Subject: small walking robot for our schools catalogue

We sell teaching equipment by catalogue to secondary schools, colleges and robot clubs. Classes that have outgrown wheeled robots want one that walks. Please design a small bipedal servo humanoid robot with 13 driven axes. We expect to sell 600 a year at a middle price, so cost matters, but it mustn't feel like a toy.

On a flat table in a dry room it should walk forwards and sideways, turn, raise and wave both arms, turn its head and play speech. Each hand should carry 50 g hung on it. It will fall over in most lessons, and a fall from standing shouldn't break anything.

It goes back into a storage box, so it may be 380 mm tall and 210 mm wide at most, arms at its sides. Pupils lift it with one hand: 1.5 kg at most, with battery.

It runs on 6 V. Allow 17 W on average in walking, for half an hour. The battery must come out without tools, and charge on our 6 V nickel-metal hydride charger, which has an XT30 connector. One switch must cut every drive. Programs come from a PC over USB.

Please use the robot servo that we already stock: case 38 x 19 x 34 mm, 42 g, 6 mm output spline with 25 teeth, 0.9 N m peak and about half that lasting, 60 degrees in 0.11 s, and a three-core lead with a 2.54 mm plug.

Pupils build the robot from a kit with hand tools, without glue or solder. Some schools will want to drive further leg joints in a second year, without buying new leg frames.

We have an assembly shop with a few mills, lathes and printers, and regular suppliers for castings, mouldings, sheet metal, extrusions, rubber, springs, wire and circuit boards.

# The design

**What the servo has to hold**

I take 1.3 kg for the robot and 0.1 kg for both hands' loads: 1.4 x 9.81 = 13.7 N. The hard case is standing on one foot, with all of that on one leg. The servo gives 0.9 N m at its peak and about 0.45 N m lasting, so the pressure under the foot may lie 0.45 / 13.7 = 33 mm from an ankle axis for long. That figure governs the gait.

**Where thirteen axes go**

One axis turns the head, which leaves twelve. Legs with driven knees need five each, leaving one axis for each arm. Such an arm can swing or rise sideways, but not both. I give each leg four (hip roll, hip pitch, ankle pitch, ankle roll) and each arm two at the shoulder. Knees and elbows are fixed, the knees slightly bent.

The price is a small foot lift, which suits a flat table, and no hip yaw: the robot turns by shuffling. Leaning the legs 10 degrees moves the hips (208.3 - 12.7) x sin 10 = 34 mm sideways. That carries the trunk past the standing ankle, which is 26.5 mm from the middle.

**One joint, repeated**

A bracket could hang on the servo's horn alone. In a leg, the weight acts about 21 mm from the horn's face, so 13.7 x 21 = 290 N mm would tilt a 6 mm output shaft. I therefore support leg and shoulder roll joints on both sides. One cheek of a U-shaped bracket is screwed to the horn; the other turns on a plastic bush on the case's opposite face. The cheeks are 41.7 mm apart inside.

The horn cheek is an open fork that slides round the hub, and the bush goes in last, so a one-piece bracket closes over a finished servo. Three screws at 7.5 mm radius carry the peak torque: 0.9 / (3 x 0.0075) = 40 N each.

The head and shoulder pitch joints carry less and hang on their horns alone. This saves room, but the neck pays for it in a fall.

**Bent sheet for the frame**

Moulded limbs would look smoother, but every shape needs its own mould. The frame has 25 different pieces of aluminium sheet, and 600 sets a year don't repay that many tools. Milling them from solid would waste most of the metal. Laser-cut 5052-H32 aluminium needs no tool of its own, and most pieces then go to the brake. It is 1.52 mm thick, 1.21 mm in the soles, with an inside bend radius of 1.52 mm.

The sheet is thinner than one M2 diameter, so I tap none of it. Screws that join sheet end in steel nuts, many of them pressed in. Where two flanges of a side plate or the pelvis plate face each other, the nuts are staggered so that a straight punch reaches each.

**Legs and soles**

A pitch joint reaches 23.4 mm inward from its leg's centre. With the hips 53 mm apart, 6 mm remains between the hubs. Soles 64 mm wide would overlap at that spacing, so each is set 8.5 mm outward, which leaves 6 mm between them. Each is 120 mm long.

The knee holds an unpowered case with the servo's outline, screw holes and a fixed spline. A plain bent link would be cheaper, but a second-year class couldn't swap it for a servo.

**Torque, axis by axis**

- Hip roll, upright on one leg: 13.7 x 0.0265 = 0.36 N m.
- Ankle roll, pressure at the sole's outer edge: 13.7 x 0.0405 = 0.56 N m, for moments only.
- Ankle pitch, pressure at the toe: 13.7 x 0.066 = 0.90 N m, the whole peak. The gait must stay well behind the toe.
- Hip pitch, weight 30 mm ahead of the axis: 0.41 N m.
- Shoulder pitch and roll, arm level: 50 g at 141 mm gives 0.07 N m, and an arm of about 75 g, taken for safety as if it all sat at the elbow, 62 mm out, gives 0.05 N m.
- Head yaw lifts nothing.

**A trunk that is itself a bracket**

Two flat frames stand 41.7 mm apart, as a bracket's cheeks do. The front one takes the hip roll horns, the rear one their bushes, so the hips need no brackets in the trunk. Side plates and a pelvis plate tie the frames together, and a deck ties the side plates. Each shoulder pitch servo is held on both faces, by a side plate and by a hanger under the deck.

**Battery and switch**

Five nickel-metal hydride cells give 6 V. At 17 mm each they make an 85 mm row, which fits across the belly. At 1.4 Ah they would hold 8.4 Wh, and 8.4 / 17 = 0.49 h is just short. I therefore take 1.6 Ah cells of the same size: 9.6 Wh, and 9.6 / 17 = 0.56 h.

With all thirteen servos stalled at 3 ohm each, behind 0.08 ohm of pack and leads, the current is 6 / (3/13 + 0.08) = 19 A. A small slide switch rated 0.5 A can't break that, so it works the gates of three MOSFETs, behind a 25 A fuse. The XT30 connector carries 15 A lasting and 30 A for a minute; the pack's own self-resetting fuse ends a long stall.

**Shells, horns and bushes**

Head, chest and back are moulded in white ABS, because their bosses, ribs and curves would take many sheet pieces. Horns (15 a robot) are moulded in glass-filled nylon, and idler bushes (12) in acetal, which slides on the aluminium. Only two elbow bushes go into a robot, so they are turned from bar.

Servos, battery, speaker, switch, connectors and screws are bought. The controller is our own board with 30 servo ports.

**Leads**

Each servo has its own lead to the controller on the back. The ankle leads run down the outside of the legs under clips. Behind each shoulder the lead makes a full turn of 10.5 mm radius, which pays out as the arm moves. The plain servo headers have no key; 2.2 kilohm in each signal line limits a reversed plug to 6 / 2200 = 3 mA.

**Building and servicing it**

The front frame comes first, then the pelvis plate, the shoulder servos, the deck with the neck, and the legs. The rear frame closes the trunk, and the controller goes in from behind. Battery, arms, head and shells follow. Before packing, we press nuts into the sheet, solder the leads, glue the eye lenses and stick on the battery bay's liners and pad.

To change the battery, unplug it, raise the right arm, undo two thumb screws and pull the pack out by its tab. It can also charge in place, since its plug stands outside the back cover.

**Check against the brief**

- 13 driven axes, on the stocked servo: met.
- Height 380 mm: met, 343 mm. Width 210 mm: met, 187 mm across the elbows.
- Mass 1.5 kg: met on the design figure of 1.3 kg; to be weighed.
- Walking forwards and sideways: standing still, torque suffices within 33 mm of the ankle axes; the extra load of a step is to be worked out, and the gait to be tested.
- Turning: to be tested, since shuffling depends on the table's grip.
- Waving and turning the head: met; shoulder roll spans 160 degrees, head yaw 180.
- 50 g a hand: met for torque, 0.12 N m against 0.45. The hands don't grip, and a loose loop can slide off the fingers, so the load is tied through a 4 mm hole in the middle of the fingers; to be tested.
- Speech: speaker fitted; loudness to be tested.
- Falls: missed. A forward fall lands on the brow, and an estimated 36 to 57 N there breaks the neck servo's resin output gear. That gear is a spare part. A rubber bumper on the chest must keep the brow off the table even when it is squeezed. Fall tests must find its reach and softness and show that the chest shell bears the blow; it makes the robot deeper. A sideways fall lands on an elbow and loads the shoulder servos' resin gears: that blow must be worked out too, and falls to the side and back tried.
- Half an hour at 17 W: not shown yet. The rated charge gives 0.56 h or 34 minutes; whether the 4 minutes to spare outlast ageing and the heavy draw, and whether the cells bear the stall current, is to be checked on used packs. If not, the cells and their bay must grow.
- 6 V, XT30 charging, battery out without tools: met.
- One switch for every drive: met. The robot then goes limp, as the servos have no brakes.
- USB: met. A USB-C socket stands upright on the controller, behind a window in the back cover. It is 10.5 mm tall, so the plug's grip sinks 13 mm into the cover; a 6.5 mm socket would bury 17 mm of it.
- Hand tools, no glue or solder: met with a small cross-head screwdriver and spanners. There are some 240 screws, so building time is to be tested.
- Driven knees later: met. 15 ports stay free (two more lie under the battery socket's leads), fifteen stalled servos draw 6 / (3/15 + 0.08) = 21 A against the 25 A fuse, and the outer thigh plate has a slot for a knee servo's lead. Every kit has that slot from the start; without it, a school would have to buy a new plate for each leg.
- Dry rooms: met; nothing is sealed.
- Middle price: not costed; parts, moulds and our own work must be priced for 600 a year before release.
- Not a toy: frame and brackets are metal; how it feels in the hand is for a first sample to show.

The model below still lacks the bumper, which must be in it before release.

design.py (build123d, millimetres) builds the pieces and their assembly, and ends with product, the parts list, where each made piece names the folder of its shop programs. Its other words: bodies: what moves as one, the first standing still; joins: how the copies of a body hold; joints: a tree, each at 0 in the pose drawn; holds_by: the pair that keeps a setting, or hand, or load; stops: copies that meet at the end of a range; cables: drawn only; order: each copy with the way it comes from, and how far; show: about six seconds of the product at work; yearly: how many are made in a year; spec: the ratings, loads, sizes and flows of such a product; drives: what moves each axis; tools: tool points with their payload; balances: it walks, flies, swims or balances. Part 1 of 3:

FILE: design.py
"""Small bipedal servo humanoid: 13 driven axes, 343 mm tall, bent aluminium brackets under white shells."""

import functools
import math
from collections import defaultdict

from build123d import *


# Sheet
T, SOLE_T = 1.52, 1.21  # every bracket; the soles
BEND_R = T
CORNER = T + BEND_R  # from a bend's outer face to the flat
RELIEF = 1.6
EDGE_R = 1.5
THREAD, CLEAR, PILOT = 2.0, 2.2, 1.6  # M2: thread, clearance hole, hole for a thread-forming screw
HEAD_D, HEAD_H = 3.5, 0.8  # low screw heads pass under the brackets
SINK_D = 3.6
# The aluminium is too thin for a diameter of thread, so no screw is tapped into it: they end in steel nuts
NUT_AF, NUT_H = 4, 1.6  # ISO 4032 M2
CLINCH_HOLE, CLINCH_D, CLINCH_SHANK, FLUSH_HOLE = 3.6, 4.1, 0.8, 4.4  # miniature and flush self-clinching nuts M2
NUT_LAND, PUNCH_WAY = 3.1, 5.4  # from a clinch nut's axis to an edge; the gap by which the press reaches it through the flange opposite

# A joint's frame: z along its axis toward the horn, x toward the servo's far end or the bracket's web
NEAR, FAR, SERVO_W, CASE_H, CASE_R = 10, 28, 19, 34, 3
HORN_GAP, IDLER_GAP = 4.6, 3.1
HALF = (HORN_GAP + CASE_H + IDLER_GAP) / 2  # inner face of a bracket's cheek
OUTER = HALF + T
TOP, BOTTOM = HALF - HORN_GAP, IDLER_GAP - HALF  # faces of the case
SEAMS = (TOP - 10, BOTTOM + 5)
CASE_HOLE_X, CASE_HOLE_Y = 23.5, 7
CASE_HOLES = [(CASE_HOLE_X, side * CASE_HOLE_Y) for side in (1, -1)]
BOSS_D, BOSS_H = 9, 1.5
SPLINE_D, SPLINE_TEETH, SPLINE_DEPTH, SPLINE_END = 6, 25, 0.25, TOP + 4.5  # the 25T servo spline
SPLINE_GRIP = 0.02  # a side: the horn is a push fit, without backlash
LEAD_X, LEAD_SLOT = 17, (3.6, 8.4)  # the lead leaves by a grommet in the bottom face; its plug passes the slot
SPIGOT_D, SPIGOT_H = 5, 1
CASE_PLAY, GUARD_GAP = 0.2, 0.5
SNUG = TOP + CASE_PLAY  # inner face of a holder's cheek on the horn side

# Horn and idler bush
HORN_D, HORN_T, HORN_CIRCLE, HUB_D, HUB_PROUD, HUB_FLOOR = 19, 4.3, 7.5, 9.6, 1, 1.4
HORN_ROOM = HORN_D + 1
HUB_SEAT = SPLINE_END + HUB_FLOOR
CROSS = [(HORN_CIRCLE, 0), (0, HORN_CIRCLE), (0, -HORN_CIRCLE), (-HORN_CIRCLE, 0)]
FORK = CROSS[:3]
DIAGONAL = [(a * HORN_CIRCLE / math.sqrt(2), b * HORN_CIRCLE / math.sqrt(2)) for a in (1, -1) for b in (1, -1)]
BUSH_D, BUSH_HOLE, BUSH_FLANGE_D, BUSH_FLANGE_T, BUSH_FLOOR, END_PLAY = 10, 10.3, 12.5, 1, 1.5, 0.4
IDLER_BUSH = IDLER_GAP + T + END_PLAY  # from the case to the flange

# Brackets
CHEEK_W, ROLL_CHEEK_W, FORK_W, FORK_TIP, WEB_HOLE = 20, 17.5, 10, 2.6, 8
SHORT, LONG = 17, 26.5  # from the axis to the web's outer face
HOLDER_GAP, FOOT_GAP = 0.3, 0.5
HOLDER = FAR + HOLDER_GAP + T  # from the axis to the outer face of a holder's web
HIP_PLATE_TOP, GUARD_TOP, FOOT_FLANGE_TOP, FOOT_ENDS = 11, 14, 3, (-8, 26)
FOOT_FLANGE_END = 6.5  # the low flange stops short under the horn, where the brake would have no leg to bend

# Legs, with the knees slightly bent
LEG_X = 26.5
ANKLE_ROLL_Z = SOLE_T + T + FOOT_GAP + SERVO_W / 2
ANKLE_PITCH_Z = ANKLE_ROLL_Z + 2 * SHORT
SHIN, SHIN_LEAN = HOLDER + LONG, 4
KNEE_Y, KNEE_Z = -SHIN * math.sin(math.radians(SHIN_LEAN)), ANKLE_PITCH_Z + SHIN * math.cos(math.radians(SHIN_LEAN))
HIP_PITCH_Z, HIP_SERVO_LEAN, SPACER_LEAN = 161.5, 7, 10
HIP_ROLL_Z = HIP_PITCH_Z + SHORT + HOLDER
SOLE_W, SOLE_GAP, TOE, TOE_W, HEEL, RIM_H, RIM_FRONT, RIM_REAR = 64, 6, 66, 28, 54, 5.5, 54, 17
SOLE_X = (SOLE_W + SOLE_GAP) / 2
SOLE_HOLES = [(a * 10, b * 9) for a in (1, -1) for b in (1, -1)]

# Arms
SHOULDER_X, SHOULDER_Z, ARM_SPREAD = 60, 271.5, 32
ARM_KINK_X, ARM_KINK, ARM_LOWER, ELBOW_BEND = 29, 18, 33.5, 23
ELBOW_SHIFT = HALF - SNUG - T  # the forearm's fork lies on the upper arm's front plate
ELBOW_BUSH, ELBOW_FLANGE_T = OUTER + ELBOW_SHIFT + BOTTOM - T + END_PLAY, 2
HAND_W, HAND_BACK, KNUCKLE_X, FINGER, FINGER_BEND, TIP, TIP_BEND, HANG_HOLE = 38, 9, 67, 18, 20, 5, 48, 4
THUMB_ROOT, THUMB_END, THUMB_R = (41, 57), (65, 1), 6.3
WRIST_HOLES = FORK[1:] + DIAGONAL[:2]  # clear of the bend to the hand's back

# Trunk
DECK_Z = 288
SIDE_X = SHOULDER_X - SHORT - HORN_GAP  # inner face of a side plate
SIDE_BOTTOM, FRAME_SCREW_X, COVER_SCREW_X, COVER_SCREW_Z = 244.5, 33.3, 34.7, 280.5
FRAME_SCREW_Z = {1: (248, 267), -1: (254.5, 273.5)}  # right and left of a frame's middle: staggered, so that no two nuts of a side plate face each other
FRAME_SCREWS = [(side * FRAME_SCREW_X, z) for side, heights in FRAME_SCREW_Z.items() for z in heights]
DECK_SCREWS = [(side * 13.5, DECK_Z - 6.5) for side in (1, -1)]
HANGER_X, HANGER_SCREW_X, HANGER_SCREW_Y, HANGER_TAB_W = SIDE_X - CASE_H, 13, 8.5, 9
HANGER_SCREWS = [(a * HANGER_SCREW_X, b * HANGER_SCREW_Y) for a in (1, -1) for b in (1, -1)]
WAIST_X, WAIST_Z = 42.7, 236
PELVIS_Z, PELVIS_SCREW_Z, PELVIS_FRONT_X, PELVIS_REAR_X = 224.2, 217.9, 9.5, 3
CELL_D, PACK_W, PACK_R, CELLS = 17, 30, 1.5, 5  # five 2/3 A cells (17 x 29) in a sleeve
LINER_L, LINER_W, LINER_R, LINER_T, BAY_PLAY = 82, 14, 1, 0.25, 0.25
RAIL_Y = PACK_W + 2 * (LINER_T + BAY_PLAY) - HALF
PAD_L, PAD_W, PAD_R, PAD_T, PAD_SQUEEZE = 24, 8, 2, 3, 1
DOOR_X, DOOR_TOP, DOOR_HOLES = (CELLS * CELL_D + PAD_T - PAD_SQUEEZE) / 2, 238.5, [(11, 0), (-4, 0)]  # staggered like the side plates' screws
BATTERY_X, BATTERY_Y, BATTERY_Z = CELLS * CELL_D / 2 - DOOR_X, (RAIL_Y - HALF) / 2, PELVIS_Z + T  # it slides freely under the shoulder servos
HOLDER_L, HOLDER_SCREWS = 83, [(side * 10, -5) for side in (1, -1)]
BAR_T, BAR_W, BAR_SCREW_X = 1.9, 6.6, 12.5
SPEAKER_D, SPEAKER_Z, SPEAKER_LUG, SPEAKER_SEAT = 28, 224, 17, 4.6

# Controller
BOARD_W, BOARD_H, BOARD_T, BOARD_Z, STANDOFF = 52, 48, 1.6, 251, 6
BOARD_HOLE_X, BOARD_HOLE_Y, TAB_PITCH, TAB_W = 23.3, 21.6, 6.5, 4.8
BOARD_HOLES = [(a * BOARD_HOLE_X, b * BOARD_HOLE_Y) for a in (1, -1) for b in (1, -1)]
TAB_SCREWS = [(x, BOARD_Z + y + TAB_PITCH) if y > 0 else (x + math.copysign(TAB_PITCH, x), BOARD_Z + y) for x, y in BOARD_HOLES]
PITCH, HEADER_X, HEADER_ROWS, HEADER_BASE, PLUG_H = 2.54, 21.6, 15, 2.5, 14
POWER_PADS, POWER_PAD_HOLE = [(9.9, -2.2), (14.3, -2.2)], 1.8  # plus and minus of the battery socket's lead
SMALL_SOCKETS = {"speaker": (-13, -2), "eyes": (-13, 20), "switch": (12.4, 11)}
SMALL_PITCH, SMALL_PLUG_TOP = 2, 8  # JST PH
POWER_PITCH, POWER_W, POWER_T, POWER_SOCKET_L, POWER_NOSE, POWER_GRIP, POWER_SLEEVE = 5, 10.2, 5.2, 10.7, 6, 3.9, 3.5  # XT30
POWER_GROOVE = (7, 1.6, 0.5)  # in the socket's flat faces: from its mouth, wide, deep
BOOT_T, BOOT_END = 0.5, 8  # the shrink boot by which the pack's plug is gripped: its wall, and its end from the socket's mouth
USB_AT, USB_H = (0, -18), 10.5  # tall, so that the plug's grip stands out of the back cover

# Shells
WALL, DRAFT = 1.6, 1.5
CHEST_STANDOFF, CHEST_TOP, CHEST_TOP_X, WING_H, WING_Z, SKIRT_H = HUB_PROUD, 289.3, 37.6, 4.2, 206.5, 3.2
SHIELD_FOOT = [(36.6, 296), (36.6, 272), (36, 250), (33.4, 229), (27.5, 211.5), (17, 192.5), (0, 183.5)]
SHIELD_BROW = [(31.2, 296), (31.2, 272), (30.5, 253), (28.3, 238), (23, 225.3), (13, 217.6), (0, 215.3)]
CROWN_H, CROWN_Z, CROWN_ACROSS, CROWN_ALONG = 12.8, 250, 130, 500
TOP_SLOPE, TOP_BLEND = 18, 2.2  # the chest's top falls toward the front, and rolls into the shield
SLOT_W, SLOTS = 1.8, [(2.5, 14.6, 226.5), (2.5, 13.5, 222.2), (1.3, 10.8, 217.9)]  # from x, to x, z
BORE_D, BOSS_OD = 4.4, 7.2  # a sunk screw's well, and its boss
BACK_W, BACK_BOTTOM, BACK_TOP, BACK_H, BACK_SCREW_Z, SWITCH_Z = 77, 221.5, 284.5, 17.5, 225.5, 251
SWITCH_EARS, SWITCH_THREAD, SWITCH_KNOB, SWITCH_THROW, SWITCH_TAGS = 9.5, 2.4, 3.6, 3.4, 4.5  # the standard 19 mm miniature slide switch
SWITCH_KNOB_H, SWITCH_WELL = 5, (26, 13, 4.5)  # the knob ends 1.1 below the cover's face
ARM_NOTCH_Z = 272
POWER_X, POWER_Z = 42.2, BOARD_Z - 4.5 * PITCH  # the battery socket's mouth, which looks out of the cover's right side; its leads pass over two spare ports
HOOD_X, BAY_X, BAY_WALL, POWER_PLAY = 41, 32, 1.1, 0.1  # the socket's pocket ends outside and inside the cover's wall
HEIGHT, HEAD_SPLIT, HEAD_WALL = 343, -8, 1.9
LAP, LAP_T, LAP_PLAY = 2, 0.9, 0.1  # the face's lip lies in a rebate of the rear half
FACE_RIBS, NAPE_RIBS, RIB_T, RIB_GAP = (4.5, 297, 314), (2.5, 309, 325), 1, 0.2  # x, from z, to z: they stop a blow on the servo's case
HEAD_SIDE = [(14, 298), (17.9, 319), (19.6, 341)]  # half width and height at jaw, eyes and crown
FACE_Y, FACE_R, FACE_LEAN, CHIN_Z, NAPE_Y, NAPE_R = -37.5, 32, 3, 293.5, 19, 45
EYE_X, EYE_Z, EYE_D, EYE_FLOOR = 12.6, 319, 6.8, -30.6
HEAD_FLANGE_Y, HEAD_TAB_Y, FACE_SCREW_X, NAPE_SCREW_X, HEAD_SCREW_Z = -28.5, 10.5, 11.3, 3.1, 334.3
HEAD_SERVO_TOP = DECK_Z + HORN_GAP + CASE_H
EYE_BOARD_T, EYE_PADS = 0.8, [(-1.25, 334.3), (1.25, 334.3)]


# ---------------------------------------------------------------- sketching and bending

def outline(*corners):
    """Gives a polygon as a face, its normal up; a corner (x, y, r) is rounded."""
    points = [Vector(*c[:2]) for c in corners]
    face = Face(Wire.make_polygon(points))
    for point, corner in zip(points, corners):
        if len(corner) > 2:
            face = face.fillet_2d(corner[2], [face.vertices().sort_by_distance(point)[0]])
    return face if face.normal_at().Z > 0 else -face


def both_sides(*corners):
    """An outline that is symmetric about x = 0, from its right half."""
    return outline(*corners, *((-c[0], *c[1:]) for c in reversed(corners) if c[0]))


def holes(spots, d):
    with Locations(*spots):
        Circle(d / 2, mode=Mode.SUBTRACT)


def lead_slot(at=Location(), open_to=0):
    """Where a servo slides in sideways, the slot is open to that side (1 or -1) for its lead."""
    w, length = LEAD_SLOT
    with Locations(at * Pos(LEAD_X, open_to * (SERVO_W / 2 - 3))):
        RectangleRounded(w, SERVO_W if open_to else length, 0.8, mode=Mode.SUBTRACT)


def sunk_holes(plane, spots):
    """Countersunk holes through the sheet that lies behind the plane."""
    with Locations(plane), Locations(*spots):
        CounterSinkHole(CLEAR / 2, SINK_D / 2, depth=T, counter_sink_angle=90)


def bend(plane, start, end, angle=90, t=T):
    """Bends the sheet that lies on plane along its edge start-end (metal to the left), toward the plane's
    normal if angle is positive. Gives the plane of the flange: x along the edge, y away from the bend."""
    a, b, up = plane.from_local_coords(start), plane.from_local_coords(end), plane.z_dir
    along = (a - b).normalized()
    axis = Axis(a + up * (t + BEND_R if angle > 0 else -BEND_R), along if angle > 0 else -along)
    add(Solid.revolve(Face(Wire.make_polygon([a, b, b + up * t, a + up * t])), abs(angle), axis))
    turned = lambda v: v.rotate(Axis((0, 0, 0), axis.direction), abs(angle))
    return Plane(axis.position + turned((a + b) / 2 - axis.position), turned(along), turned(up))


def web_plane(reach):
    """The inner face of a web whose outer face is reach from the axis: x across it, y along the axis."""
    return Plane.YZ.offset(reach - T)


def other_hand(shape, about=Plane.XZ):
    with BuildPart() as part:
        add(shape)
        mirror(about=about, mode=Mode.REPLACE)
    return part.part


def post(at, z0, z1, d0, draft=0.0, mode=Mode.ADD):
    """Round posts or wells at the spots, d0 across at z0 and narrowing toward z1."""
    d1 = d0 - 2 * abs(z1 - z0) * math.tan(math.radians(draft))
    plane = lambda x, y: Plane((x, y, z0), z_dir=(0, 0, z1 - z0))
    solids = [Solid.make_cone(d0 / 2, d1 / 2, abs(z1 - z0), plane(*p)) if draft else Solid.make_cylinder(d0 / 2, abs(z1 - z0), plane(*p)) for p in at]
    add(solids, mode=mode)


ORIGIN, FLIP = [(0, 0)], Rot(180, 0, 0)
pair = lambda x, y: [(x, y), (-x, y)]


# ---------------------------------------------------------------- joint brackets

def joint_bracket(reach, web_w, web_holes):
    """A U whose forked cheek slides round the horn's hub, and whose other cheek turns on the idler bush."""
    root, r, flat = reach - CORNER, CHEEK_W / 2, HALF - BEND_R
    neck = [(root, web_w / 2), (HORN_CIRCLE, web_w / 2), (FORK_TIP, r)] if web_w < CHEEK_W else [(root, r)]
    under = [(x, -y) for x, y in reversed(neck)]
    with BuildPart() as part:
        with BuildSketch(web_plane(reach)):
            Rectangle(web_w, 2 * flat)
            holes(ORIGIN, FORK_W if web_w == CHEEK_W else WEB_HOLE)
            holes(web_holes, CLEAR)
            if web_w == CHEEK_W:
                holes([(a * 6.5, b * 11.5) for a in (1, -1) for b in (1, -1)], PILOT)  # spare holes of the kit
        with BuildSketch(Plane.XY.offset(HALF)) as fork:
            add(outline(*neck, (-FORK_TIP, r), (-FORK_TIP, -r), *under))
            Circle(FORK_W / 2, mode=Mode.SUBTRACT)
            Rectangle(r, FORK_W, align=(Align.MAX, Align.CENTER), mode=Mode.SUBTRACT)
            fillet(fork.vertices().group_by(Axis.X)[0], 2.2)
            holes(FORK, CLEAR)
            holes(DIAGONAL[:2], PILOT)
        with BuildSketch(Plane.XY.offset(-OUTER)):
            add(outline(*neck, (0, r), (0, -r), *under))
            Circle(r)
            holes(ORIGIN, BUSH_HOLE)
        extrude(amount=T)
        bend(web_plane(reach), (web_w / 2, flat), (-web_w / 2, flat), -90)
        bend(web_plane(reach), (-web_w / 2, -flat), (web_w / 2, -flat), -90)
    return part.part


def make_short_bracket():
    return joint_bracket(SHORT, CHEEK_W, CROSS + DIAGONAL)


def make_long_bracket():
    return joint_bracket(LONG, CHEEK_W, CROSS + DIAGONAL)


def make_ankle_bracket():
    return joint_bracket(SHORT, ROLL_CHEEK_W, DIAGONAL)


# ---------------------------------------------------------------- legs

WEB_TOP, WEB_BOTTOM = SNUG - BEND_R, BOTTOM + BEND_R  # where the web between a holder's cheeks is flat


def idler_cheek(root, open_to):
    """A holder's cheek on the servo's bottom face, from its bend to round the idler bush."""
    r = CHEEK_W / 2
    add(outline((root, -r), (root, r), (0, r), (0, -r)))
    Circle(r)
    holes(ORIGIN, BUSH_HOLE)
    holes(CASE_HOLES, CLEAR)
    lead_slot(open_to=open_to)


def make_shin_holder():
    root, r, web = HOLDER - CORNER, CHEEK_W / 2, web_plane(HOLDER)
    with BuildPart() as part:
        with BuildSketch(web):
            add(both_sides((r, WEB_BOTTOM), (r, WEB_TOP)))
            holes(ORIGIN, WEB_HOLE)
        with BuildSketch(Plane.XY.offset(SNUG)):
            add(outline((root, -r), (root, r), (CASE_HOLE_X - 3.5, r, EDGE_R), (CASE_HOLE_X - 3.5, -r, EDGE_R)))
            holes(CASE_HOLES, CLEAR)
        with BuildSketch(Plane.XY.offset(BOTTOM - T)):
            idler_cheek(root, 1)
        extrude(amount=T)
        bend(web, (r, WEB_TOP), (-r, WEB_TOP), -90)
        bend(web, (-r, WEB_BOTTOM), (r, WEB_BOTTOM), -90)
        sunk_holes(Plane(web.location * FLIP), CROSS)
    return part.part


@functools.cache
def make_left_hip_holder():
    """Carries the hip roll servo on the hip bracket; a flange guards its outer side."""
    root, r, web = HOLDER - CORNER, CHEEK_W / 2, web_plane(HOLDER)
    guard = SERVO_W / 2 + GUARD_GAP - BEND_R
    cheek = guard - RELIEF / 2
    with BuildPart() as part:
        with BuildSketch(web):
            add(outline((-r, WEB_BOTTOM), (cheek, WEB_BOTTOM), (cheek, WEB_BOTTOM + RELIEF), (guard, WEB_BOTTOM + RELIEF),
                        (guard, WEB_TOP - RELIEF), (cheek, WEB_TOP - RELIEF), (cheek, WEB_TOP), (-r, WEB_TOP)))
            holes(ORIGIN, WEB_HOLE)
        with BuildSketch(Plane.XY.offset(SNUG)):
            add(outline((root, -r), (root, r, 0.8), (HIP_PLATE_TOP, r, EDGE_R), (HIP_PLATE_TOP, -3, EDGE_R), (HIP_PLATE_TOP + 9, -r, EDGE_R)))
            holes(CASE_HOLES[1:], CLEAR)
        with BuildSketch(Plane.XY.offset(BOTTOM - T)):
            idler_cheek(root, -1)
        extrude(amount=T)
        bend(web, (cheek, WEB_TOP), (-r, WEB_TOP), -90)
        bend(web, (-r, WEB_BOTTOM), (cheek, WEB_BOTTOM), -90)
        with BuildSketch(bend(web, (guard, WEB_BOTTOM + RELIEF), (guard, WEB_TOP - RELIEF), -90)):
            half = (WEB_TOP - WEB_BOTTOM) / 2 - RELIEF
            add(both_sides((half, 0), (half, root - GUARD_TOP, EDGE_R)))
        extrude(amount=T)
        sunk_holes(Plane(web.location * FLIP), DIAGONAL)
    return part.part


def make_right_hip_holder():
    return other_hand(make_left_hip_holder())


# The two cases of a thigh, seen along the hip pitch axis from the robot's left: x to the rear, y up
THIGH_CASES = [Rot(0, 0, -90 - HIP_SERVO_LEAN), Pos(KNEE_Y, KNEE_Z - HIP_PITCH_Z) * Rot(0, 0, 90 + SPACER_LEAN)]
THIGH_HOLES = [tuple((case * Pos(*hole)).position)[:2] for case in THIGH_CASES for hole in CASE_HOLES]


def make_inner_thigh_plate():
    with BuildPart() as part:
        with BuildSketch():
            add(outline(*THIGH_HOLES))
            offset(amount=CHEEK_W / 2 - CASE_HOLE_Y)
            holes(THIGH_HOLES, CLEAR)
        extrude(amount=T)
    return part.part


def make_outer_thigh_plate():
    hip, knee = THIGH_CASES
    r = CHEEK_W / 2
    with BuildPart() as part:
        with BuildSketch():
            corners = [hip * Pos(FAR, r), hip * Pos(0, r), hip * Pos(0, -r), hip * Pos(FAR, -r),
                       knee * Pos(FAR, r), knee * Pos(0, r), knee * Pos(0, -r), knee * Pos(FAR, -r)]
            add(outline(*((c.position.X, c.position.Y) for c in corners)))
            with Locations(hip, knee):
                Circle(r)
                Circle(BUSH_HOLE / 2, mode=Mode.SUBTRACT)
            holes(THIGH_HOLES, CLEAR)
            lead_slot(hip)
            lead_slot(knee)  # for the servo that may take the spacer's place
        extrude(amount=T)
    return part.part


@functools.cache
def make_left_foot_bracket():
    """Holds the ankle roll servo on its side: a low flange that is scalloped round the horn, a full one round the idler."""
    floor = SERVO_W / 2 + FOOT_GAP
    root, (inner, outer), r = BEND_R - floor, FOOT_ENDS, SERVO_W / 2
    web, beside = Plane.XZ.offset(floor), FOOT_FLANGE_END
    with BuildPart() as part:
        with BuildSketch(web):
            add(outline((inner, WEB_BOTTOM), (outer, WEB_BOTTOM), (outer, WEB_TOP), (inner, WEB_TOP)))
            holes([(SOLE_X - LEG_X + x, y) for x, y in SOLE_HOLES], FLUSH_HOLE)
        with BuildSketch(Plane.XY.offset(SNUG)):
            add(outline((beside, root), (outer, root), (outer, -FOOT_FLANGE_TOP, EDGE_R), (beside, -FOOT_FLANGE_TOP)))
            holes(ORIGIN, HORN_ROOM)
            holes(CASE_HOLES[1:], CLEAR)
            holes([(14, -6.3)], PILOT)
        with BuildSketch(Plane.XY.offset(BOTTOM - T)):
            add(outline((inner, root), (outer, root), (outer, r, EDGE_R), (inner, r, 6)))
            holes(ORIGIN, BUSH_HOLE)
            holes(CASE_HOLES, CLEAR)
            lead_slot(open_to=1)
        extrude(amount=T)
        bend(web, (outer, WEB_TOP), (beside, WEB_TOP), -90)
        bend(web, (inner, WEB_BOTTOM), (outer, WEB_BOTTOM), -90)
    return part.part


def make_right_foot_bracket():
    return other_hand(make_left_foot_bracket())


def make_sole():
    side, flat = SOLE_W / 2, SOLE_W / 2 - SOLE_T - BEND_R
    with BuildPart() as part:
        with BuildSketch():
            add(both_sides((TOE_W / 2, -TOE, 6), (side, -RIM_FRONT - RELIEF - 1.6, 0.8), (side, -RIM_FRONT - RELIEF), (flat, -RIM_FRONT - RELIEF),
                           (flat, RIM_REAR + RELIEF), (side, RIM_REAR + RELIEF, 0.8), (side, HEEL - 3, 3), (TOE_W / 2, HEEL, 6)))
        extrude(amount=SOLE_T)
        for start, end in (((flat, -RIM_FRONT), (flat, RIM_REAR)), ((-flat, RIM_REAR), (-flat, -RIM_FRONT))):
            with BuildSketch(bend(Plane.XY, start, end, t=SOLE_T)):
                add(both_sides(((RIM_FRONT + RIM_REAR) / 2, 0), ((RIM_FRONT + RIM_REAR) / 2, RIM_H - SOLE_T - BEND_R, EDGE_R)))
            extrude(amount=SOLE_T)
        sunk_holes(Plane(FLIP), SOLE_HOLES)
    return part.part


# ---------------------------------------------------------------- arms

LOWER_ARM = Pos(ARM_KINK_X, 0) * Rot(0, 0, -ARM_KINK)  # in the shoulder roll servo's frame
ELBOW = LOWER_ARM * Pos(ARM_LOWER, 0) * Rot(0, 0, -ELBOW_BEND)
spot = lambda frame, x, y, *r: (*tuple((frame * Pos(x, y)).position)[:2], *r)


@functools.cache
def make_left_upper_arm():
    """A channel with a dog leg, from the shoulder roll servo to the fixed elbow."""
    r, flat, web_from, web_to = SERVO_W / 2, SERVO_W / 2 - CORNER, 6, 23
    kink = r * math.tan(math.radians(ARM_KINK / 2))
    low = lambda *corner: spot(LOWER_ARM, *corner)
    outer_edge = [low(web_to + RELIEF, r, 0.8), low(web_to + RELIEF, flat), low(web_from - RELIEF, flat), low(web_from - RELIEF, r, 0.8), (ARM_KINK_X + kink, r)]
    front = Plane(Plane.XY.offset(SNUG).location * LOWER_ARM)
    with BuildPart() as part:
        with BuildSketch(Plane.XY.offset(SNUG)):
            add(outline((CASE_HOLE_X - 2.8, r, EDGE_R), (CASE_HOLE_X - 2.8, -r, EDGE_R), (ARM_KINK_X - kink, -r), low(ARM_LOWER, -r), low(ARM_LOWER, r), *outer_edge))
            with Locations(ELBOW):
                Circle(r)
            holes([spot(ELBOW, *hole) for hole in FORK], CLEAR)
            holes(CASE_HOLES, CLEAR)
        with BuildSketch(Plane.XY.offset(BOTTOM - T)):
            add(outline((0, r), (0, -r), (ARM_KINK_X - kink, -r), low(ARM_LOWER - 5, -r, EDGE_R), low(ARM_LOWER - 5, -3.5), low(ARM_LOWER, -3.5),
                        low(ARM_LOWER, 3.5), low(ARM_LOWER - 5, 3.5), low(ARM_LOWER - 5, r, EDGE_R), *outer_edge))
            Circle(r)
            with Locations(ELBOW):
                Circle(3.5)
                Circle(CLINCH_HOLE / 2, mode=Mode.SUBTRACT)
            holes(ORIGIN, BUSH_HOLE)
            holes(CASE_HOLES, CLEAR)
            lead_slot(open_to=-1)
        extrude(amount=T)
        web, half, depth = bend(front, (web_to, flat), (web_from, flat), -90), (web_to - web_from) / 2, WEB_TOP - WEB_BOTTOM
        with BuildSketch(web):
            add(both_sides((half, 0), (half, depth)))
        extrude(amount=T)
        bend(web, (half, depth), (-half, depth), -90)
    return part.part


def make_right_upper_arm():
    return other_hand(make_left_upper_arm())


@functools.cache
def make_left_hand():
    """A blade under the forearm's web, with curled fingers, a thumb in front and a heel behind."""
    back = Plane((0, HAND_BACK + T, 0), (1, 0, 0), (0, -1, 0))  # x down the arm, y to the front
    wrist, flat, (root, root_end) = LONG + CORNER, HAND_W / 2 - CORNER, THUMB_ROOT
    middle, half = (root + root_end) / 2, (root_end - root) / 2
    with BuildPart() as part:
        with BuildSketch(back):
            add(outline((wrist, -flat), (KNUCKLE_X, -flat), (KNUCKLE_X, flat), (wrist, flat)))
        with BuildSketch(bend(back, (wrist, flat), (wrist, -flat))):
            palm = HAND_BACK - BEND_R
            add(both_sides((flat, 0), (flat, palm + CHEEK_W / 2, 3)))
            holes([(x, palm + y) for y, x in WRIST_HOLES], CLINCH_HOLE)
            holes([(0, palm)], WEB_HOLE)
        fingers = bend(back, (KNUCKLE_X, -flat), (KNUCKLE_X, flat), FINGER_BEND)
        with BuildSketch(fingers):
            add(both_sides((flat, 0), (flat, FINGER)))
            holes([(0, FINGER / 2)], HANG_HOLE)  # a load is tied through it
        with BuildSketch(bend(fingers, (flat, FINGER), (-flat, FINGER), TIP_BEND)):
            add(both_sides((flat, 0), (flat, TIP, 2)))
        with BuildSketch(bend(back, (root_end, flat), (root, flat))):
            tip = (THUMB_END[0] - middle, palm - THUMB_END[1] + 1.5)
            with BuildLine():
                Polyline((-half, 4.5), (-half, 0), (half, 0))
                CenterArc(tip, THUMB_R, 0, 360)
            make_hull()
        with BuildSketch(bend(back, (root, -flat), (root_end + 5, -flat))):
            add(both_sides((half + 2.5, 0), (half + 2.5, 6, 3)))
        extrude(amount=T)
    return part.part


def make_right_hand():
    return other_hand(make_left_hand())


def make_elbow_bush():
    """Fills the gap between the upper arm's rear tab and the forearm's idler cheek."""
    length = ELBOW_BUSH
    with BuildPart() as part:
        with BuildSketch(Plane.XZ):
            add(outline((CLEAR / 2, 0), (BUSH_D / 2 - 0.3, 0), (BUSH_D / 2, 0.3), (BUSH_D / 2, length), (BUSH_FLANGE_D / 2, length),
                        (BUSH_FLANGE_D / 2, length + ELBOW_FLANGE_T), (CLEAR / 2, length + ELBOW_FLANGE_T)))
        revolve(axis=Axis.Z)
    return part.part


# ---------------------------------------------------------------- trunk

def nut_flange(plane, length, drop, nuts, gaps):
    """A flange on that plane, with clinch nuts drop from its bend, and gaps through which the press reaches the nuts opposite."""
    with BuildSketch(plane) as flange:
        add(both_sides((length / 2, 0), (length / 2, drop + NUT_LAND, EDGE_R)))
        holes([(x, drop) for x in nuts], CLINCH_HOLE)
        for x in gaps:
            with Locations((x, drop + NUT_LAND)):
                SlotCenterToCenter(2 * NUT_LAND, PUNCH_WAY, rotation=90, mode=Mode.SUBTRACT)
    extrude(flange.sketch, T, dir=plane.z_dir)


def make_side_plate():
    """Carries a shoulder pitch servo. Drawn from outside, about the shoulder axis: x across, y up, z outward."""
    flat, top, bottom = HALF - CORNER, DECK_Z - CORNER - SHOULDER_Z - 0.2, SIDE_BOTTOM - SHOULDER_Z
    land = FRAME_SCREW_Z[1][0] - SIDE_BOTTOM
    with BuildPart() as part:
        with BuildSketch():
            add(both_sides((flat, bottom), (flat, top)))
            holes(ORIGIN, HORN_ROOM)
            holes([(y, -x) for x, y in CASE_HOLES], CLEAR)
            holes([(y, z - SHOULDER_Z) for y, z in DECK_SCREWS], CLINCH_HOLE)
        extrude(amount=T)
        for side in (1, -1):
            low, high = FRAME_SCREW_Z[-side]
            start, end = [(side * flat, z - SHOULDER_Z) for z in (low - land, high + land)][::side]
            along = lambda heights: [side * ((low + high) / 2 - z) for z in heights]
            nut_flange(bend(Plane.XY, start, end, -90), math.dist(start, end), SIDE_X - BEND_R - FRAME_SCREW_X,
                       along((low, high)), along(z for z in FRAME_SCREW_Z[side] if low < z < high))
    return part.part


def make_shoulder_hanger():
    """The second cheek of a shoulder pitch servo: it lies on the case's bottom face (z = T) and hangs from the deck. Axes as on the side plate.."""
    top, bottom = DECK_Z - T - CORNER - SHOULDER_Z, SIDE_BOTTOM - SHOULDER_Z
    inner, outer = HANGER_SCREW_Y - HANGER_TAB_W / 2, HANGER_SCREW_Y + HANGER_TAB_W / 2
    waist, flare = CASE_HOLE_Y + 3.5, BOARD_Z + BOARD_H / 2 - SHOULDER_Z  # narrow up to the controller's top edge, clear of the pins under the board
    with BuildPart() as part:
        with BuildSketch():
            add(both_sides((waist, bottom, 3), (waist, flare), (outer, flare + outer - waist), (outer, top)))
            holes([(y, -x) for x, y in CASE_HOLES] + ORIGIN, CLEAR)
            lead_slot(Rot(0, 0, -90))
        extrude(amount=T)
        for x0, x1 in ((outer, inner), (-inner, -outer)):
            nut_flange(bend(Plane.XY, (x0, top), (x1, top)), HANGER_TAB_W, HANGER_SCREW_X - HANGER_X - BEND_R, [0], [])
    return part.part


def make_deck():
    """Ties the side plates together, and carries the neck horn and the shoulder hangers. Its underside is z = 0."""
    flat, half = SIDE_X + T - BEND_R, HALF - CORNER - 0.5
    with BuildPart() as part:
        with BuildSketch():
            edge = HALF - 0.2
            add(both_sides((flat - 6, -edge, EDGE_R), (flat - 2, -half), (flat, -half), (flat, half), (flat - 2, half), (flat - 6, edge, EDGE_R)))
            holes(ORIGIN, FORK_W)
            holes(CROSS, CLEAR)
        for start, end in (((flat, -half), (flat, half)), ((-flat, half), (-flat, -half))):
            with BuildSketch(bend(Plane.XY, start, end, -90)):
                below = lambda z: DECK_Z - CORNER - z
                add(both_sides((half, 0), (half, 7, EDGE_R)))
                holes([(0, below(SHOULDER_Z))], HORN_ROOM + 0.5)
                holes([(y, below(z)) for y, z in DECK_SCREWS], CLEAR)
        extrude(amount=T)
        sunk_holes(Plane.XY.offset(T), HANGER_SCREWS)
    return part.part


def frame_plate(bottom, pelvis_x):
    """The outline and the holes that the front and the rear frame share: x across, y the height above the floor."""
    add(both_sides((0, HIP_ROLL_Z - 3), (LEG_X - 13, HIP_ROLL_Z - 3, 3), (LEG_X - 8, bottom, 4), (LEG_X + 9, bottom, 4), (WAIST_X - 0.5, WING_Z + 2, 4),
                   (WAIST_X - 0.5, WAIST_Z, 20), (CHEST_TOP_X, DECK_Z, 2), (0, DECK_Z)))
    holes(FRAME_SCREWS + pair(pelvis_x, PELVIS_SCREW_Z), CLEAR)


HIP_HORN_HOLES = [(side * LEG_X + y, HIP_ROLL_Z + x) for side in (1, -1) for x, y in FORK]
COVER_SCREWS, BAR_SCREWS = pair(COVER_SCREW_X, COVER_SCREW_Z), pair(BAR_SCREW_X, HIP_ROLL_Z)


def make_front_frame():
    with BuildPart() as part:
        with BuildSketch():
            frame_plate(HIP_ROLL_Z - 11, PELVIS_FRONT_X)
            holes(COVER_SCREWS + BAR_SCREWS, CLINCH_HOLE)
            holes(pair(LEG_X, HIP_ROLL_Z), FORK_W)
            holes(HIP_HORN_HOLES, CLEAR)
            holes([p for x in (-3, 4.3) for p in pair(LEG_X + x, HIP_ROLL_Z - 8.3)], PILOT)
            with Locations((0, 260)):
                RectangleRounded(56, 30, 4, mode=Mode.SUBTRACT)  # lightens the plate and passes the speaker's lead
        extrude(amount=T)
    return part.part


def make_chest_bar():
    """Steel, tapped for the chest's lower screws. It stands on two nuts of the front frame, clear of the hip horns' hubs.."""
    with BuildPart() as part:
        with BuildSketch():
            SlotCenterToCenter(2 * LEG_X, BAR_W)
            holes(pair(BAR_SCREW_X, 0), CLEAR)
            holes(pair(LEG_X, 0), THREAD)
        extrude(amount=BAR_T)
    return part.part


BACK_SCREWS = COVER_SCREWS + pair(COVER_SCREW_X, BACK_SCREW_Z)
REAR_NUTS = TAB_SCREWS + BACK_SCREWS


def make_rear_frame():
    """The controller goes in through its window, which widens and rises for the leads."""
    side, bottom, top = BOARD_W / 2 + 0.8, BOARD_Z - BOARD_H / 2 - 0.8, BOARD_Z + BOARD_H / 2 + 0.8
    wide, low, high, neck = 29.5, 240, 269, 18
    with BuildPart() as part:
        with BuildSketch():
            frame_plate(HIP_ROLL_Z - 9, PELVIS_REAR_X)
            holes(pair(LEG_X, HIP_ROLL_Z), BUSH_HOLE)
            holes(REAR_NUTS, CLINCH_HOLE)
            add(both_sides((side, bottom, 1.5), (side, low, 1), (wide, low, 1.5), (wide, high, 1.5), (side, high, 1), (side, top, 1.5),
                           (neck, top, 1.5), (neck, DECK_Z - 5.5, 2)), mode=Mode.SUBTRACT)
        extrude(amount=T)
    return part.part


def make_board_tab():
    """Links a standoff of the controller to the rear frame, so that the board comes out from behind.."""
    with BuildPart() as part:
        with BuildSketch():
            SlotCenterToCenter(TAB_PITCH, TAB_W)
            holes(pair(TAB_PITCH / 2, 0), CLEAR)
        extrude(amount=T)
    return part.part


def make_pelvis_plate():
    """Ties the frames together above the hips, and carries the battery. Its underside is z = 0. No two of its nuts face each other."""
    end, flat, drop = DOOR_X - CORNER, HALF - CORNER, PELVIS_Z - CORNER - PELVIS_SCREW_Z
    (first, _), (second, _) = DOOR_HOLES
    lug, middle = (first - second) / 2 + NUT_LAND, (first + second) / 2
    with BuildPart() as part:
        with BuildSketch():
            add(both_sides((end, -flat, EDGE_R), (end, flat, EDGE_R)))
            holes(HOLDER_SCREWS, CLINCH_HOLE)
        extrude(amount=T)
        for side in (1, -1):
            flange = bend(Plane.XY, (side * end, side * (middle - lug)), (side * end, side * (middle + lug)), -90)
            nut_flange(flange, 2 * lug, drop, [middle - first, middle - second], [middle + second])
            x = side * PELVIS_FRONT_X
            nut_flange(bend(Plane.XY, (x - NUT_LAND, -flat), (x + NUT_LAND, -flat), -90), 2 * NUT_LAND, drop, [0], [])
        tab = PELVIS_REAR_X + NUT_LAND
        nut_flange(bend(Plane.XY, (tab, flat), (-tab, flat), -90), 2 * tab, drop, [PELVIS_REAR_X, -PELVIS_REAR_X], [])
    return part.part


def make_battery_holder():
    """The bay's floor, and a rail of the pack's whole length and height that guides it in and keeps it off the controller.."""
    half, root = HOLDER_L / 2, RAIL_Y - BEND_R
    with BuildPart() as part:
        with BuildSketch():
            add(both_sides((half, 0.5 - HALF, EDGE_R), (half, root)))
        with BuildSketch(bend(Plane.XY, (half, root), (-half, root))):
            add(both_sides((half, 0), (half, CELL_D - BEND_R, 3)))
        extrude(amount=T)
        sunk_holes(Plane.XY.offset(T), HOLDER_SCREWS)
    return part.part


def make_bay_liner():
    """Insulates the cells' ends from the front frame and from the rail, and lets the pack slide.."""
    with BuildPart() as part:
        with BuildSketch():
            RectangleRounded(LINER_L, LINER_W, LINER_R)
        extrude(amount=LINER_T)
    return part.part


def make_battery_door():
    """Shuts the battery bay at each flank; y = 0 is the height of its screws."""
    with BuildPart() as part:
        with BuildSketch():
            add(both_sides((HALF - 0.5, -NUT_LAND, 2), (HALF - 0.5, DOOR_TOP - PELVIS_SCREW_Z, 2)))
            holes(DOOR_HOLES, CLEAR)
        extrude(amount=T)
    return part.part


def make_battery_pad():
    """On the left door: it is squeezed only as the right door is shut, and pushes the pack out again when that is opened.."""
    with BuildPart() as part:
        with BuildSketch():
            RectangleRounded(PAD_L, PAD_W, PAD_R)
        extrude(amount=PAD_T)
    return part.part


# ---------------------------------------------------------------- moulded pieces of the joints

def spline(grip=0.0):
    tip, root = SPLINE_D / 2 - grip, SPLINE_D / 2 - SPLINE_DEPTH - grip
    turns = [math.pi * k / SPLINE_TEETH for k in range(2 * SPLINE_TEETH)]
    return outline(*((r * math.cos(a), r * math.sin(a)) for a, r in zip(turns, (tip, root) * SPLINE_TEETH)))


def make_horn():
    """Thick enough for two diameters of screw; it reaches down round the case's boss."""
    end, under, mouth = OUTER + HUB_PROUD, HALF - HORN_T, TOP + BOSS_H + 0.2
    with BuildPart() as part:
        with BuildSketch(Plane.XZ):
            add(outline((CLEAR / 2, mouth), (BOSS_D / 2 + 0.3, mouth), (BOSS_D / 2 + 0.4, under), (HORN_D / 2 - 0.08, under), (HORN_D / 2, HALF), (HUB_D / 2, HALF),
                        (HUB_D / 2 - 0.05, end - 0.4), (HUB_D / 2 - 0.45, end), (2.5, end), (2.45, HUB_SEAT), (CLEAR / 2, HUB_SEAT)))
        revolve(axis=Axis.Z)
        with BuildSketch(Plane.XY.offset(SPLINE_END)):
            add(spline(SPLINE_GRIP))
        extrude(amount=mouth - SPLINE_END, mode=Mode.SUBTRACT)
        post(ORIGIN, mouth, mouth + 0.7, SPLINE_D + 0.7, 45, Mode.SUBTRACT)  # lead-in
        post(CROSS, under, HALF, PILOT + 0.05, 0.5, Mode.SUBTRACT)
    return part.part


def make_idler_bush():
    """Sits on the case's bottom face (z = 0), piloted by its spigot; the bracket's cheek turns on it."""
    length = IDLER_BUSH
    end, well = length + BUSH_FLANGE_T, BUSH_D / 2 - 1.6
    with BuildPart() as part:
        with BuildSketch(Plane.XZ):
            add(outline((CLEAR / 2, 0.1 - SPIGOT_H), (SPIGOT_D / 2 - 0.25, 0.1 - SPIGOT_H), (SPIGOT_D / 2 - 0.05, -0.6), (SPIGOT_D / 2 - 0.05, 0),
                        (BUSH_D / 2 - 0.4, 0), (BUSH_D / 2 - 0.04, 0.36), (BUSH_D / 2 + 0.04, length), (BUSH_FLANGE_D / 2, length), (BUSH_FLANGE_D / 2 - 0.05, end, 0.4),
                        (well, end), (well - 0.1, BUSH_FLOOR, 0.6), (CLEAR / 2, BUSH_FLOOR)))
        revolve(axis=Axis.Z)
    return part.part


def case_outline(inset=0.0):
    r = SERVO_W / 2 - inset
    return outline((inset - NEAR, -r, CASE_R - inset), (FAR - inset, -r, max(1.5 - inset, 0.5)), (FAR - inset, r, max(1.5 - inset, 0.5)), (inset - NEAR, r, CASE_R - inset))


SPACER_SEAM, SPACER_WALL, SPACER_DRAFT = SEAMS[0], 1.5, 0.6
SPACER_SCREWS, SPACER_POST_D, SPACER_PILOT = [(11, 0), (18, 0)], 4.4, 0.5  # the top's posts sink into the bottom


def spacer_body(face, inset=0.0):
    """One half of the spacer case as a block, from the seam to that face; with an inset, the room in it."""
    way = 1 if face > SPACER_SEAM else -1
    depth = abs(face - SPACER_SEAM) - inset
    taper = depth * math.tan(math.radians(SPACER_DRAFT))
    return Solid.make_loft([(Pos(0, 0, SPACER_SEAM + way * z) * case_outline(inset + lean)).outer_wire() for z, lean in ((0, 0), (depth, taper))], True)


def spacer_well(top, width):
    """A trough from the bottom face up to that height, round the two screws that close the case."""
    (x0, _), (x1, _) = SPACER_SCREWS
    with BuildPart() as part:
        with BuildSketch(Plane.XY.offset(BOTTOM)):
            SlotCenterPoint(((x0 + x1) / 2, 0), (x1, 0), width)
        extrude(amount=top - BOTTOM, taper=SPACER_DRAFT)
    return part.part


def make_spacer_top():
    """Stands in for a servo in the knee: the horn sits on a splined stub that doesn't turn."""
    ceiling = TOP - SPACER_WALL
    with BuildPart() as part:
        add(spacer_body(TOP))
        chamfer(part.edges().group_by(Axis.Z)[-1], 0.8)
        add(spacer_body(TOP, SPACER_WALL), mode=Mode.SUBTRACT)
        post(ORIGIN, TOP, TOP + BOSS_H, BOSS_D, DRAFT)
        post(ORIGIN, ceiling, TOP, BOSS_D - 3, DRAFT, Mode.SUBTRACT)
        with BuildSketch(Plane.XY.offset(TOP + BOSS_H)):
            add(spline())
        extrude(amount=SPLINE_END - TOP - BOSS_H)
        post(ORIGIN, SPLINE_END, TOP, PILOT, mode=Mode.SUBTRACT)
        post(CASE_HOLES, ceiling, TOP - 5, 4.2, DRAFT)
        post(CASE_HOLES, TOP, TOP - 5, PILOT, mode=Mode.SUBTRACT)
        post(SPACER_SCREWS, ceiling, SPACER_SEAM - SPACER_PILOT, SPACER_POST_D, SPACER_DRAFT)
        post(SPACER_SCREWS, SPACER_SEAM - SPACER_PILOT, ceiling, PILOT + 0.05, 0.3, Mode.SUBTRACT)
    return part.part


def make_spacer_bottom():
    floor = BOTTOM + SPACER_WALL
    with BuildPart() as part:
        add(spacer_body(BOTTOM))
        chamfer(part.edges().group_by(Axis.Z)[0], 0.8)
        add(spacer_body(BOTTOM, SPACER_WALL), mode=Mode.SUBTRACT)
        post(CASE_HOLES, floor, BOTTOM + 5, 4.2, DRAFT)
        post(ORIGIN, floor, BOTTOM + 2.5, SPIGOT_D + 2.6, DRAFT)
        post(ORIGIN, floor, BOTTOM + 6.5, 4.2, DRAFT)
        add(spacer_well(SPACER_SEAM, BOSS_OD + 0.4))
        add(spacer_well(SPACER_SEAM - SPACER_WALL, BORE_D + 0.4), mode=Mode.SUBTRACT)
        post(SPACER_SCREWS, BOTTOM, SPACER_SEAM, CLEAR, mode=Mode.SUBTRACT)
        post(SPACER_SCREWS, SPACER_SEAM, SPACER_SEAM - SPACER_PILOT, SPACER_POST_D + 0.4, 20, Mode.SUBTRACT)
        post(ORIGIN, BOTTOM, BOTTOM + SPIGOT_H, SPIGOT_D, mode=Mode.SUBTRACT)
        post(ORIGIN, BOTTOM, BOTTOM + 6.5, PILOT, mode=Mode.SUBTRACT)
        post(CASE_HOLES, BOTTOM, BOTTOM + 5, PILOT, mode=Mode.SUBTRACT)
    return part.part


# ---------------------------------------------------------------- chest and back: x across, y the height above the floor, z outward

def shield_section(points, z, inset):
    """A U through the points, closed across its top."""
    top, low, wide = points[1][1], points[-1][1], points[0][0]
    half = [Vector(x * (1 - inset / wide), y + inset * max(top - y, 0) / (top - low), z) for x, y in points]
    row = half + [Vector(-p.X, p.Y, z) for p in reversed(half[:-1])]
    curve = Edge.make_spline(row, parameters=list(range(len(row))))
    return Wire([curve, Edge.make_line(row[-1], row[0])])


def crown(inset):
    """All that lies behind the shield's face, which is curved both ways."""
    wide, long = 50, 80
    sag = lambda half, radius, k: half ** 2 / (2 * radius) * (1 if k else -1)
    net = [[(i * wide, CROWN_Z + j * long, CROWN_H - inset - sag(wide, CROWN_ACROSS, i) - sag(long, CROWN_ALONG, j)) for j in (-1, 0, 1)] for i in (-1, 0, 1)]
    return Solid.extrude(Face.make_bezier_surface(net), (0, 0, -30))


@functools.cache
def chest_body(inset=0.0):
    """The chest as a block: two flat wings and the raised shield; with an inset, the room under it."""
    base = -1 if inset else 0
    lean = lambda z: z * math.tan(math.radians(DRAFT))
    sections = [shield_section(SHIELD_FOOT, base, inset + lean(base)), shield_section(SHIELD_FOOT, SKIRT_H - 0.75 * inset, inset + lean(SKIRT_H)),
                shield_section(SHIELD_BROW, CROWN_H + 0.4 - inset, 0.55 * inset)]
    slope = math.radians(TOP_SLOPE)
    top = Plane((0, CHEST_TOP, 0), z_dir=(0, math.cos(slope), math.sin(slope))).offset(-inset)
    with BuildPart() as part:
        add(Solid.make_loft(sections, True))
        add(crown(inset), mode=Mode.INTERSECT)
        brow = [e for e in part.edges() if e.geom_type == GeomType.BSPLINE and e.bounding_box().min.Z > SKIRT_H + 1 - inset and e.length > 100]
        fillet(brow, 3.5 - inset)
        split(bisect_by=top, keep=Keep.BOTTOM)
        fillet([e for e in part.faces().filter_by(top).sort_by(Axis.Y)[-1].edges() if e.center().Z > base + 0.1], TOP_BLEND - inset)
        with BuildSketch(Plane.XY.offset(base)):
            add(both_sides((0, 197.5 + inset), (WAIST_X - inset, WING_Z + inset, 2.4 - inset), (WAIST_X - inset, WAIST_Z, 30), (CHEST_TOP_X - 0.5 - inset, CHEST_TOP + 5), (0, CHEST_TOP + 5)))
        extrude(amount=WING_H - inset - base, taper=DRAFT)
        split(bisect_by=top, keep=Keep.BOTTOM)
    return part.part


CHEST_SCREWS = {"top": COVER_SCREWS, "low": pair(LEG_X, HIP_ROLL_Z)}
BAR_FACE = NUT_H + BAR_T - CHEST_STANDOFF
CHEST_SEAT = {"top": 1.4, "low": BAR_FACE + 1.2}  # under the screw heads
CHEST_FEET, FOOT_D = pair(38, 214), 1.8  # the wings stand on the front frame


def chest_openings():
    """Speaker slots and the wells of the four screws."""
    with BuildPart() as part:
        with BuildSketch(Plane.XY.offset(SPEAKER_SEAT + 1)):
            for x0, x1, z in SLOTS:
                with Locations(*pair((x0 + x1) / 2, z)):
                    SlotOverall(x1 - x0, SLOT_W - 0.1)
        extrude(amount=CROWN_H, taper=-DRAFT)
        for where, under in (("top", -CHEST_STANDOFF), ("low", BAR_FACE)):
            post(CHEST_SCREWS[where], CHEST_SEAT[where], CROWN_H, BORE_D, -DRAFT)
            post(CHEST_SCREWS[where], under, CHEST_SEAT[where], CLEAR)
    return part.part


def chest_room():
    """The hollow of the chest, round the bosses of its four screws and of the speaker, with their holes."""
    with BuildPart() as part:
        add(chest_body(WALL))
        post(CHEST_SCREWS["top"], -2, CROWN_H, BOSS_OD - 1.4, -4, Mode.SUBTRACT)
        post(CHEST_SCREWS["low"], BAR_FACE, CROWN_H, BOSS_OD, -DRAFT, Mode.SUBTRACT)
        post(CHEST_FEET, WING_H, -2, FOOT_D, DRAFT, Mode.SUBTRACT)
        post(pair(SPEAKER_LUG, SPEAKER_Z), SPEAKER_SEAT, CROWN_H, 4.4, -DRAFT, Mode.SUBTRACT)
        post(pair(SPEAKER_LUG, SPEAKER_Z), SPEAKER_SEAT, SPEAKER_SEAT + 5.2, PILOT + 0.05, 0.5)
    return part.part


def chest_block():
    """The chest before it is hollowed, with the four feet that stand on the front frame."""
    with BuildPart() as part:
        add(chest_body())
        post(CHEST_SCREWS["top"], 0, -CHEST_STANDOFF, 5, DRAFT)
        post(CHEST_FEET, WING_H - 1, -CHEST_STANDOFF, FOOT_D + 0.5)
    return part.part


def make_chest_shell():
    with BuildPart() as part:
        add(chest_block())
        add(chest_room(), mode=Mode.SUBTRACT)
        add(chest_openings(), mode=Mode.SUBTRACT)
    return part.part


@functools.cache
def back_body(inset=0.0):
    """The back cover as a block; with an inset, the room in it."""
    with BuildPart() as part:
        with BuildSketch():
            with Locations((0, (BACK_BOTTOM + BACK_TOP) / 2)):
                RectangleRounded(BACK_W - 2 * inset, BACK_TOP - BACK_BOTTOM - 2 * inset, 3.5 - inset)
        extrude(amount=BACK_H - inset, taper=2)
        fillet(part.edges().group_by(Axis.Z)[-1], 2.6 - inset)
    return part.part


SWITCH_FLOOR = BACK_H - SWITCH_WELL[2]
POWER_TOP = POWER_W + POWER_PLAY  # the socket lies on the rear frame, under the roof of its pocket

def switch_well(wall=0.0):
    """The well that guards the switch's knob in a fall; with a wall, the block round it."""
    with BuildPart() as part:
        with BuildSketch(Plane.XY.offset(SWITCH_FLOOR - wall)):
            with Locations((0, SWITCH_Z)):
                RectangleRounded(SWITCH_WELL[0] + 2 * wall, SWITCH_WELL[1] + 2 * wall, 3 + wall)
        extrude(amount=SWITCH_WELL[2] + wall + 1, taper=-DRAFT)
    return part.part


def socket_hood():
    """Stands out of the right side, round the battery socket's mouth."""
    root, half = BACK_W / 2 - 1.2, POWER_T / 2 + WALL + 0.2
    with BuildPart() as part:
        with BuildSketch():
            add(outline((root, POWER_Z - half), (HOOD_X, POWER_Z - half), (HOOD_X, POWER_Z + half), (root, POWER_Z + half)))
        extrude(amount=POWER_TOP + WALL, taper=DRAFT)
        fillet(part.edges().filter_by(Axis.X).group_by(Axis.Z)[-1], WALL)
    return part.part


def socket_pocket(height=POWER_TOP):
    """The room for the battery socket, open toward the rear frame. A rib in each of the socket's two grooves takes the push and the pull on the plug."""
    (groove, groove_w, groove_h), wide = POWER_GROOVE, POWER_T + 2.5 * POWER_PLAY
    ribs = [(POWER_X - groove, POWER_Z + side * wide / 2) for side in (1, -1)]
    with BuildPart() as ribbing:
        with BuildSketch(Plane.XY.offset(BACK_H)):
            with Locations(*ribs):
                Rectangle(groove_w, 2 * groove_h + 0.4)
        extrude(amount=-BACK_H, taper=0.5)
        chamfer(ribbing.edges().filter_by(Axis.Y).group_by(Axis.Z)[0], 0.4)  # lead-in
    with BuildPart() as part:
        with BuildSketch():
            with Locations((POWER_X, POWER_Z)):
                Rectangle(POWER_SOCKET_L, wide, align=(Align.MAX, Align.CENTER))
        extrude(amount=height, taper=0.5)
        add(ribbing.part, mode=Mode.SUBTRACT)
    return part.part


def socket_bay():
    """Inside the cover, two cheeks carry those ribs; a bridge ties them, and holds the socket's inner end down."""
    ceiling, root, half = BACK_H - WALL / 2, BACK_W / 2 - 1, POWER_T / 2 + BAY_WALL + 0.2
    with BuildPart() as part:
        with BuildSketch(Plane.XY.offset(ceiling)):
            add(outline((BAY_X, POWER_Z - half), (root, POWER_Z - half), (root, POWER_Z + half), (BAY_X, POWER_Z + half)))
        extrude(amount=-ceiling, taper=0.5)
        add(socket_pocket(BACK_H), mode=Mode.SUBTRACT)
        with BuildSketch(Plane.XY.offset(ceiling)):
            with Locations((BAY_X, POWER_Z)):
                Rectangle(BAY_WALL, POWER_T + BAY_WALL, align=(Align.MIN, Align.CENTER))
        extrude(amount=POWER_TOP - ceiling, taper=0.5)
    return part.part


def back_block():
    with BuildPart() as part:
        add(back_body())
        add(socket_hood())
    return part.part


def back_openings():
    """Screw wells, vents, the switch's well and window, and the window of the USB plug."""
    with BuildPart() as part:
        post(BACK_SCREWS, WALL, BACK_H + 1, BORE_D, -0.6)
        post(BACK_SCREWS, 0, WALL, CLEAR)
        add(switch_well())
        with BuildSketch(Plane.XY.offset(SWITCH_FLOOR - WALL - 0.5)):
            with Locations((0, SWITCH_Z)):
                RectangleRounded(SWITCH_KNOB + SWITCH_THROW + 1, SWITCH_KNOB + 1, 0.6)
            with Locations(*pair(SWITCH_EARS, SWITCH_Z)):
                Circle(CLEAR / 2)
        with BuildSketch(Plane.XY.offset(BACK_H - WALL - 0.5)):
            with Locations((USB_AT[0], BOARD_Z + USB_AT[1])):
                RectangleRounded(9.5, 13, 1.5)
            with Locations((0, 275)), GridLocations(18, 4, 2, 2):
                SlotOverall(14, SLOT_W)
        extrude(amount=WALL + 1, taper=-DRAFT)
    return part.part


def back_notches():
    """Ways for the leads: to the legs below, to the arms at the sides, to the head above."""
    with BuildPart() as part:
        with BuildSketch():
            for x, y, w, h in ((24.2, BACK_BOTTOM, 13, 8), (BACK_W / 2, ARM_NOTCH_Z, 8, 8)):
                with Locations(*pair(x, y)):
                    Rectangle(w, h)
            with Locations((-9, BACK_TOP)):
                Rectangle(11, 8)
        extrude(amount=BACK_H - 4, taper=4)
    return part.part


def back_room():
    with BuildPart() as part:
        add(back_body(WALL))
        post(BACK_SCREWS, 0, BACK_H, BOSS_OD, -0.6, Mode.SUBTRACT)
        add(switch_well(WALL), mode=Mode.SUBTRACT)
        add(socket_bay(), mode=Mode.SUBTRACT)
    return part.part


def make_back_cover():
    with BuildPart() as part:
        add(back_block())
        add(back_room(), mode=Mode.SUBTRACT)
        add(back_openings(), mode=Mode.SUBTRACT)
        add(back_notches(), mode=Mode.SUBTRACT)
        add(socket_pocket(), mode=Mode.SUBTRACT)
    return part.part


# ---------------------------------------------------------------- head: x across, y the height above the floor, z forward from the seam

ahead = lambda y: HEAD_SPLIT - y
FACE_Z, HEAD_DRAFT = ahead(FACE_Y), {1: 2, -1: 6}


def head_section(z, inset, lean):
    """The head seen from the front: sides that flare upward under a crowned top. It runs on below the jaw."""
    d = inset + abs(z) * math.tan(math.radians(lean))
    jaw, eyes, top = (Vector(x - d, y, z) for x, y in HEAD_SIDE)
    low, top = jaw + (jaw - eyes) * 0.5 - Vector(0.4, 0, 0), top - Vector(0, d / 2 + inset / 2, 0)
    flip = lambda p: Vector(-p.X, p.Y, z)
    apex = Vector(0, HEIGHT - d / 2 - inset / 2, z)
    face = Face(Wire([Edge.make_three_point_arc(low, eyes, top), Edge.make_three_point_arc(top, apex, flip(top)),
                      Edge.make_three_point_arc(flip(top), flip(eyes), flip(low)), Edge.make_line(flip(low), low)]))
    return face.fillet_2d(2.8 - inset, face.vertices().sort_by(Axis.Y)[-2:]).outer_wire()


@functools.cache
def head_body(way, inset=0.0):
    """The front (1) or rear (-1) half as a block that runs on below the jaw; with an inset, the room in it."""
    depth, radius, lean = (FACE_Z, FACE_R, FACE_LEAN) if way > 0 else (-ahead(NAPE_Y), NAPE_R, 1)
    upright = Plane(Pos(0, EYE_Z, way * depth) * Rot(way * lean, 0, 0) * Pos(0, -45, -way * radius) * Rot(-90, 0, 90 * way))
    with BuildPart() as part:
        add(Solid.make_loft([head_section(-way * (LAP + 0.5) * bool(inset), inset, 0), head_section(way * (depth + 3), inset, HEAD_DRAFT[way])], True))
        add(Solid.make_cylinder(radius - inset, 90, upright), mode=Mode.INTERSECT)
        face = part.faces().filter_by(GeomType.CYLINDER).sort_by(SortBy.AREA)[-1]
        fillet(face.edges().sort_by(Axis.Y)[1:], 2.4 - inset)
    return part.part


def under_jaw(way):
    """What is cut away below a half: the front ends in a pointed chin."""
    (jaw_x, jaw_z), chin = HEAD_SIDE[0], CHIN_Z if way > 0 else HEAD_SIDE[0][1]
    line = [(-30, 270), (30, 270), (30, jaw_z + (jaw_z - chin) * (30 / jaw_x - 1)), *[(0, chin)] * (way > 0), (-30, jaw_z + (jaw_z - chin) * (30 / jaw_x - 1))]
    slope = math.tan(math.radians(1))
    return Solid.extrude(Face(Wire.make_polygon([(x, y - 0.5 - 2 * slope, -4 * way) for x, y in line])), (0, 42 * slope, 42 * way))


EYES = pair(EYE_X, EYE_Z)
EYE_BOARD_Z = ahead(HEAD_FLANGE_Y)
NAPE_SCREWS = pair(NAPE_SCREW_X, HEAD_SCREW_Z)
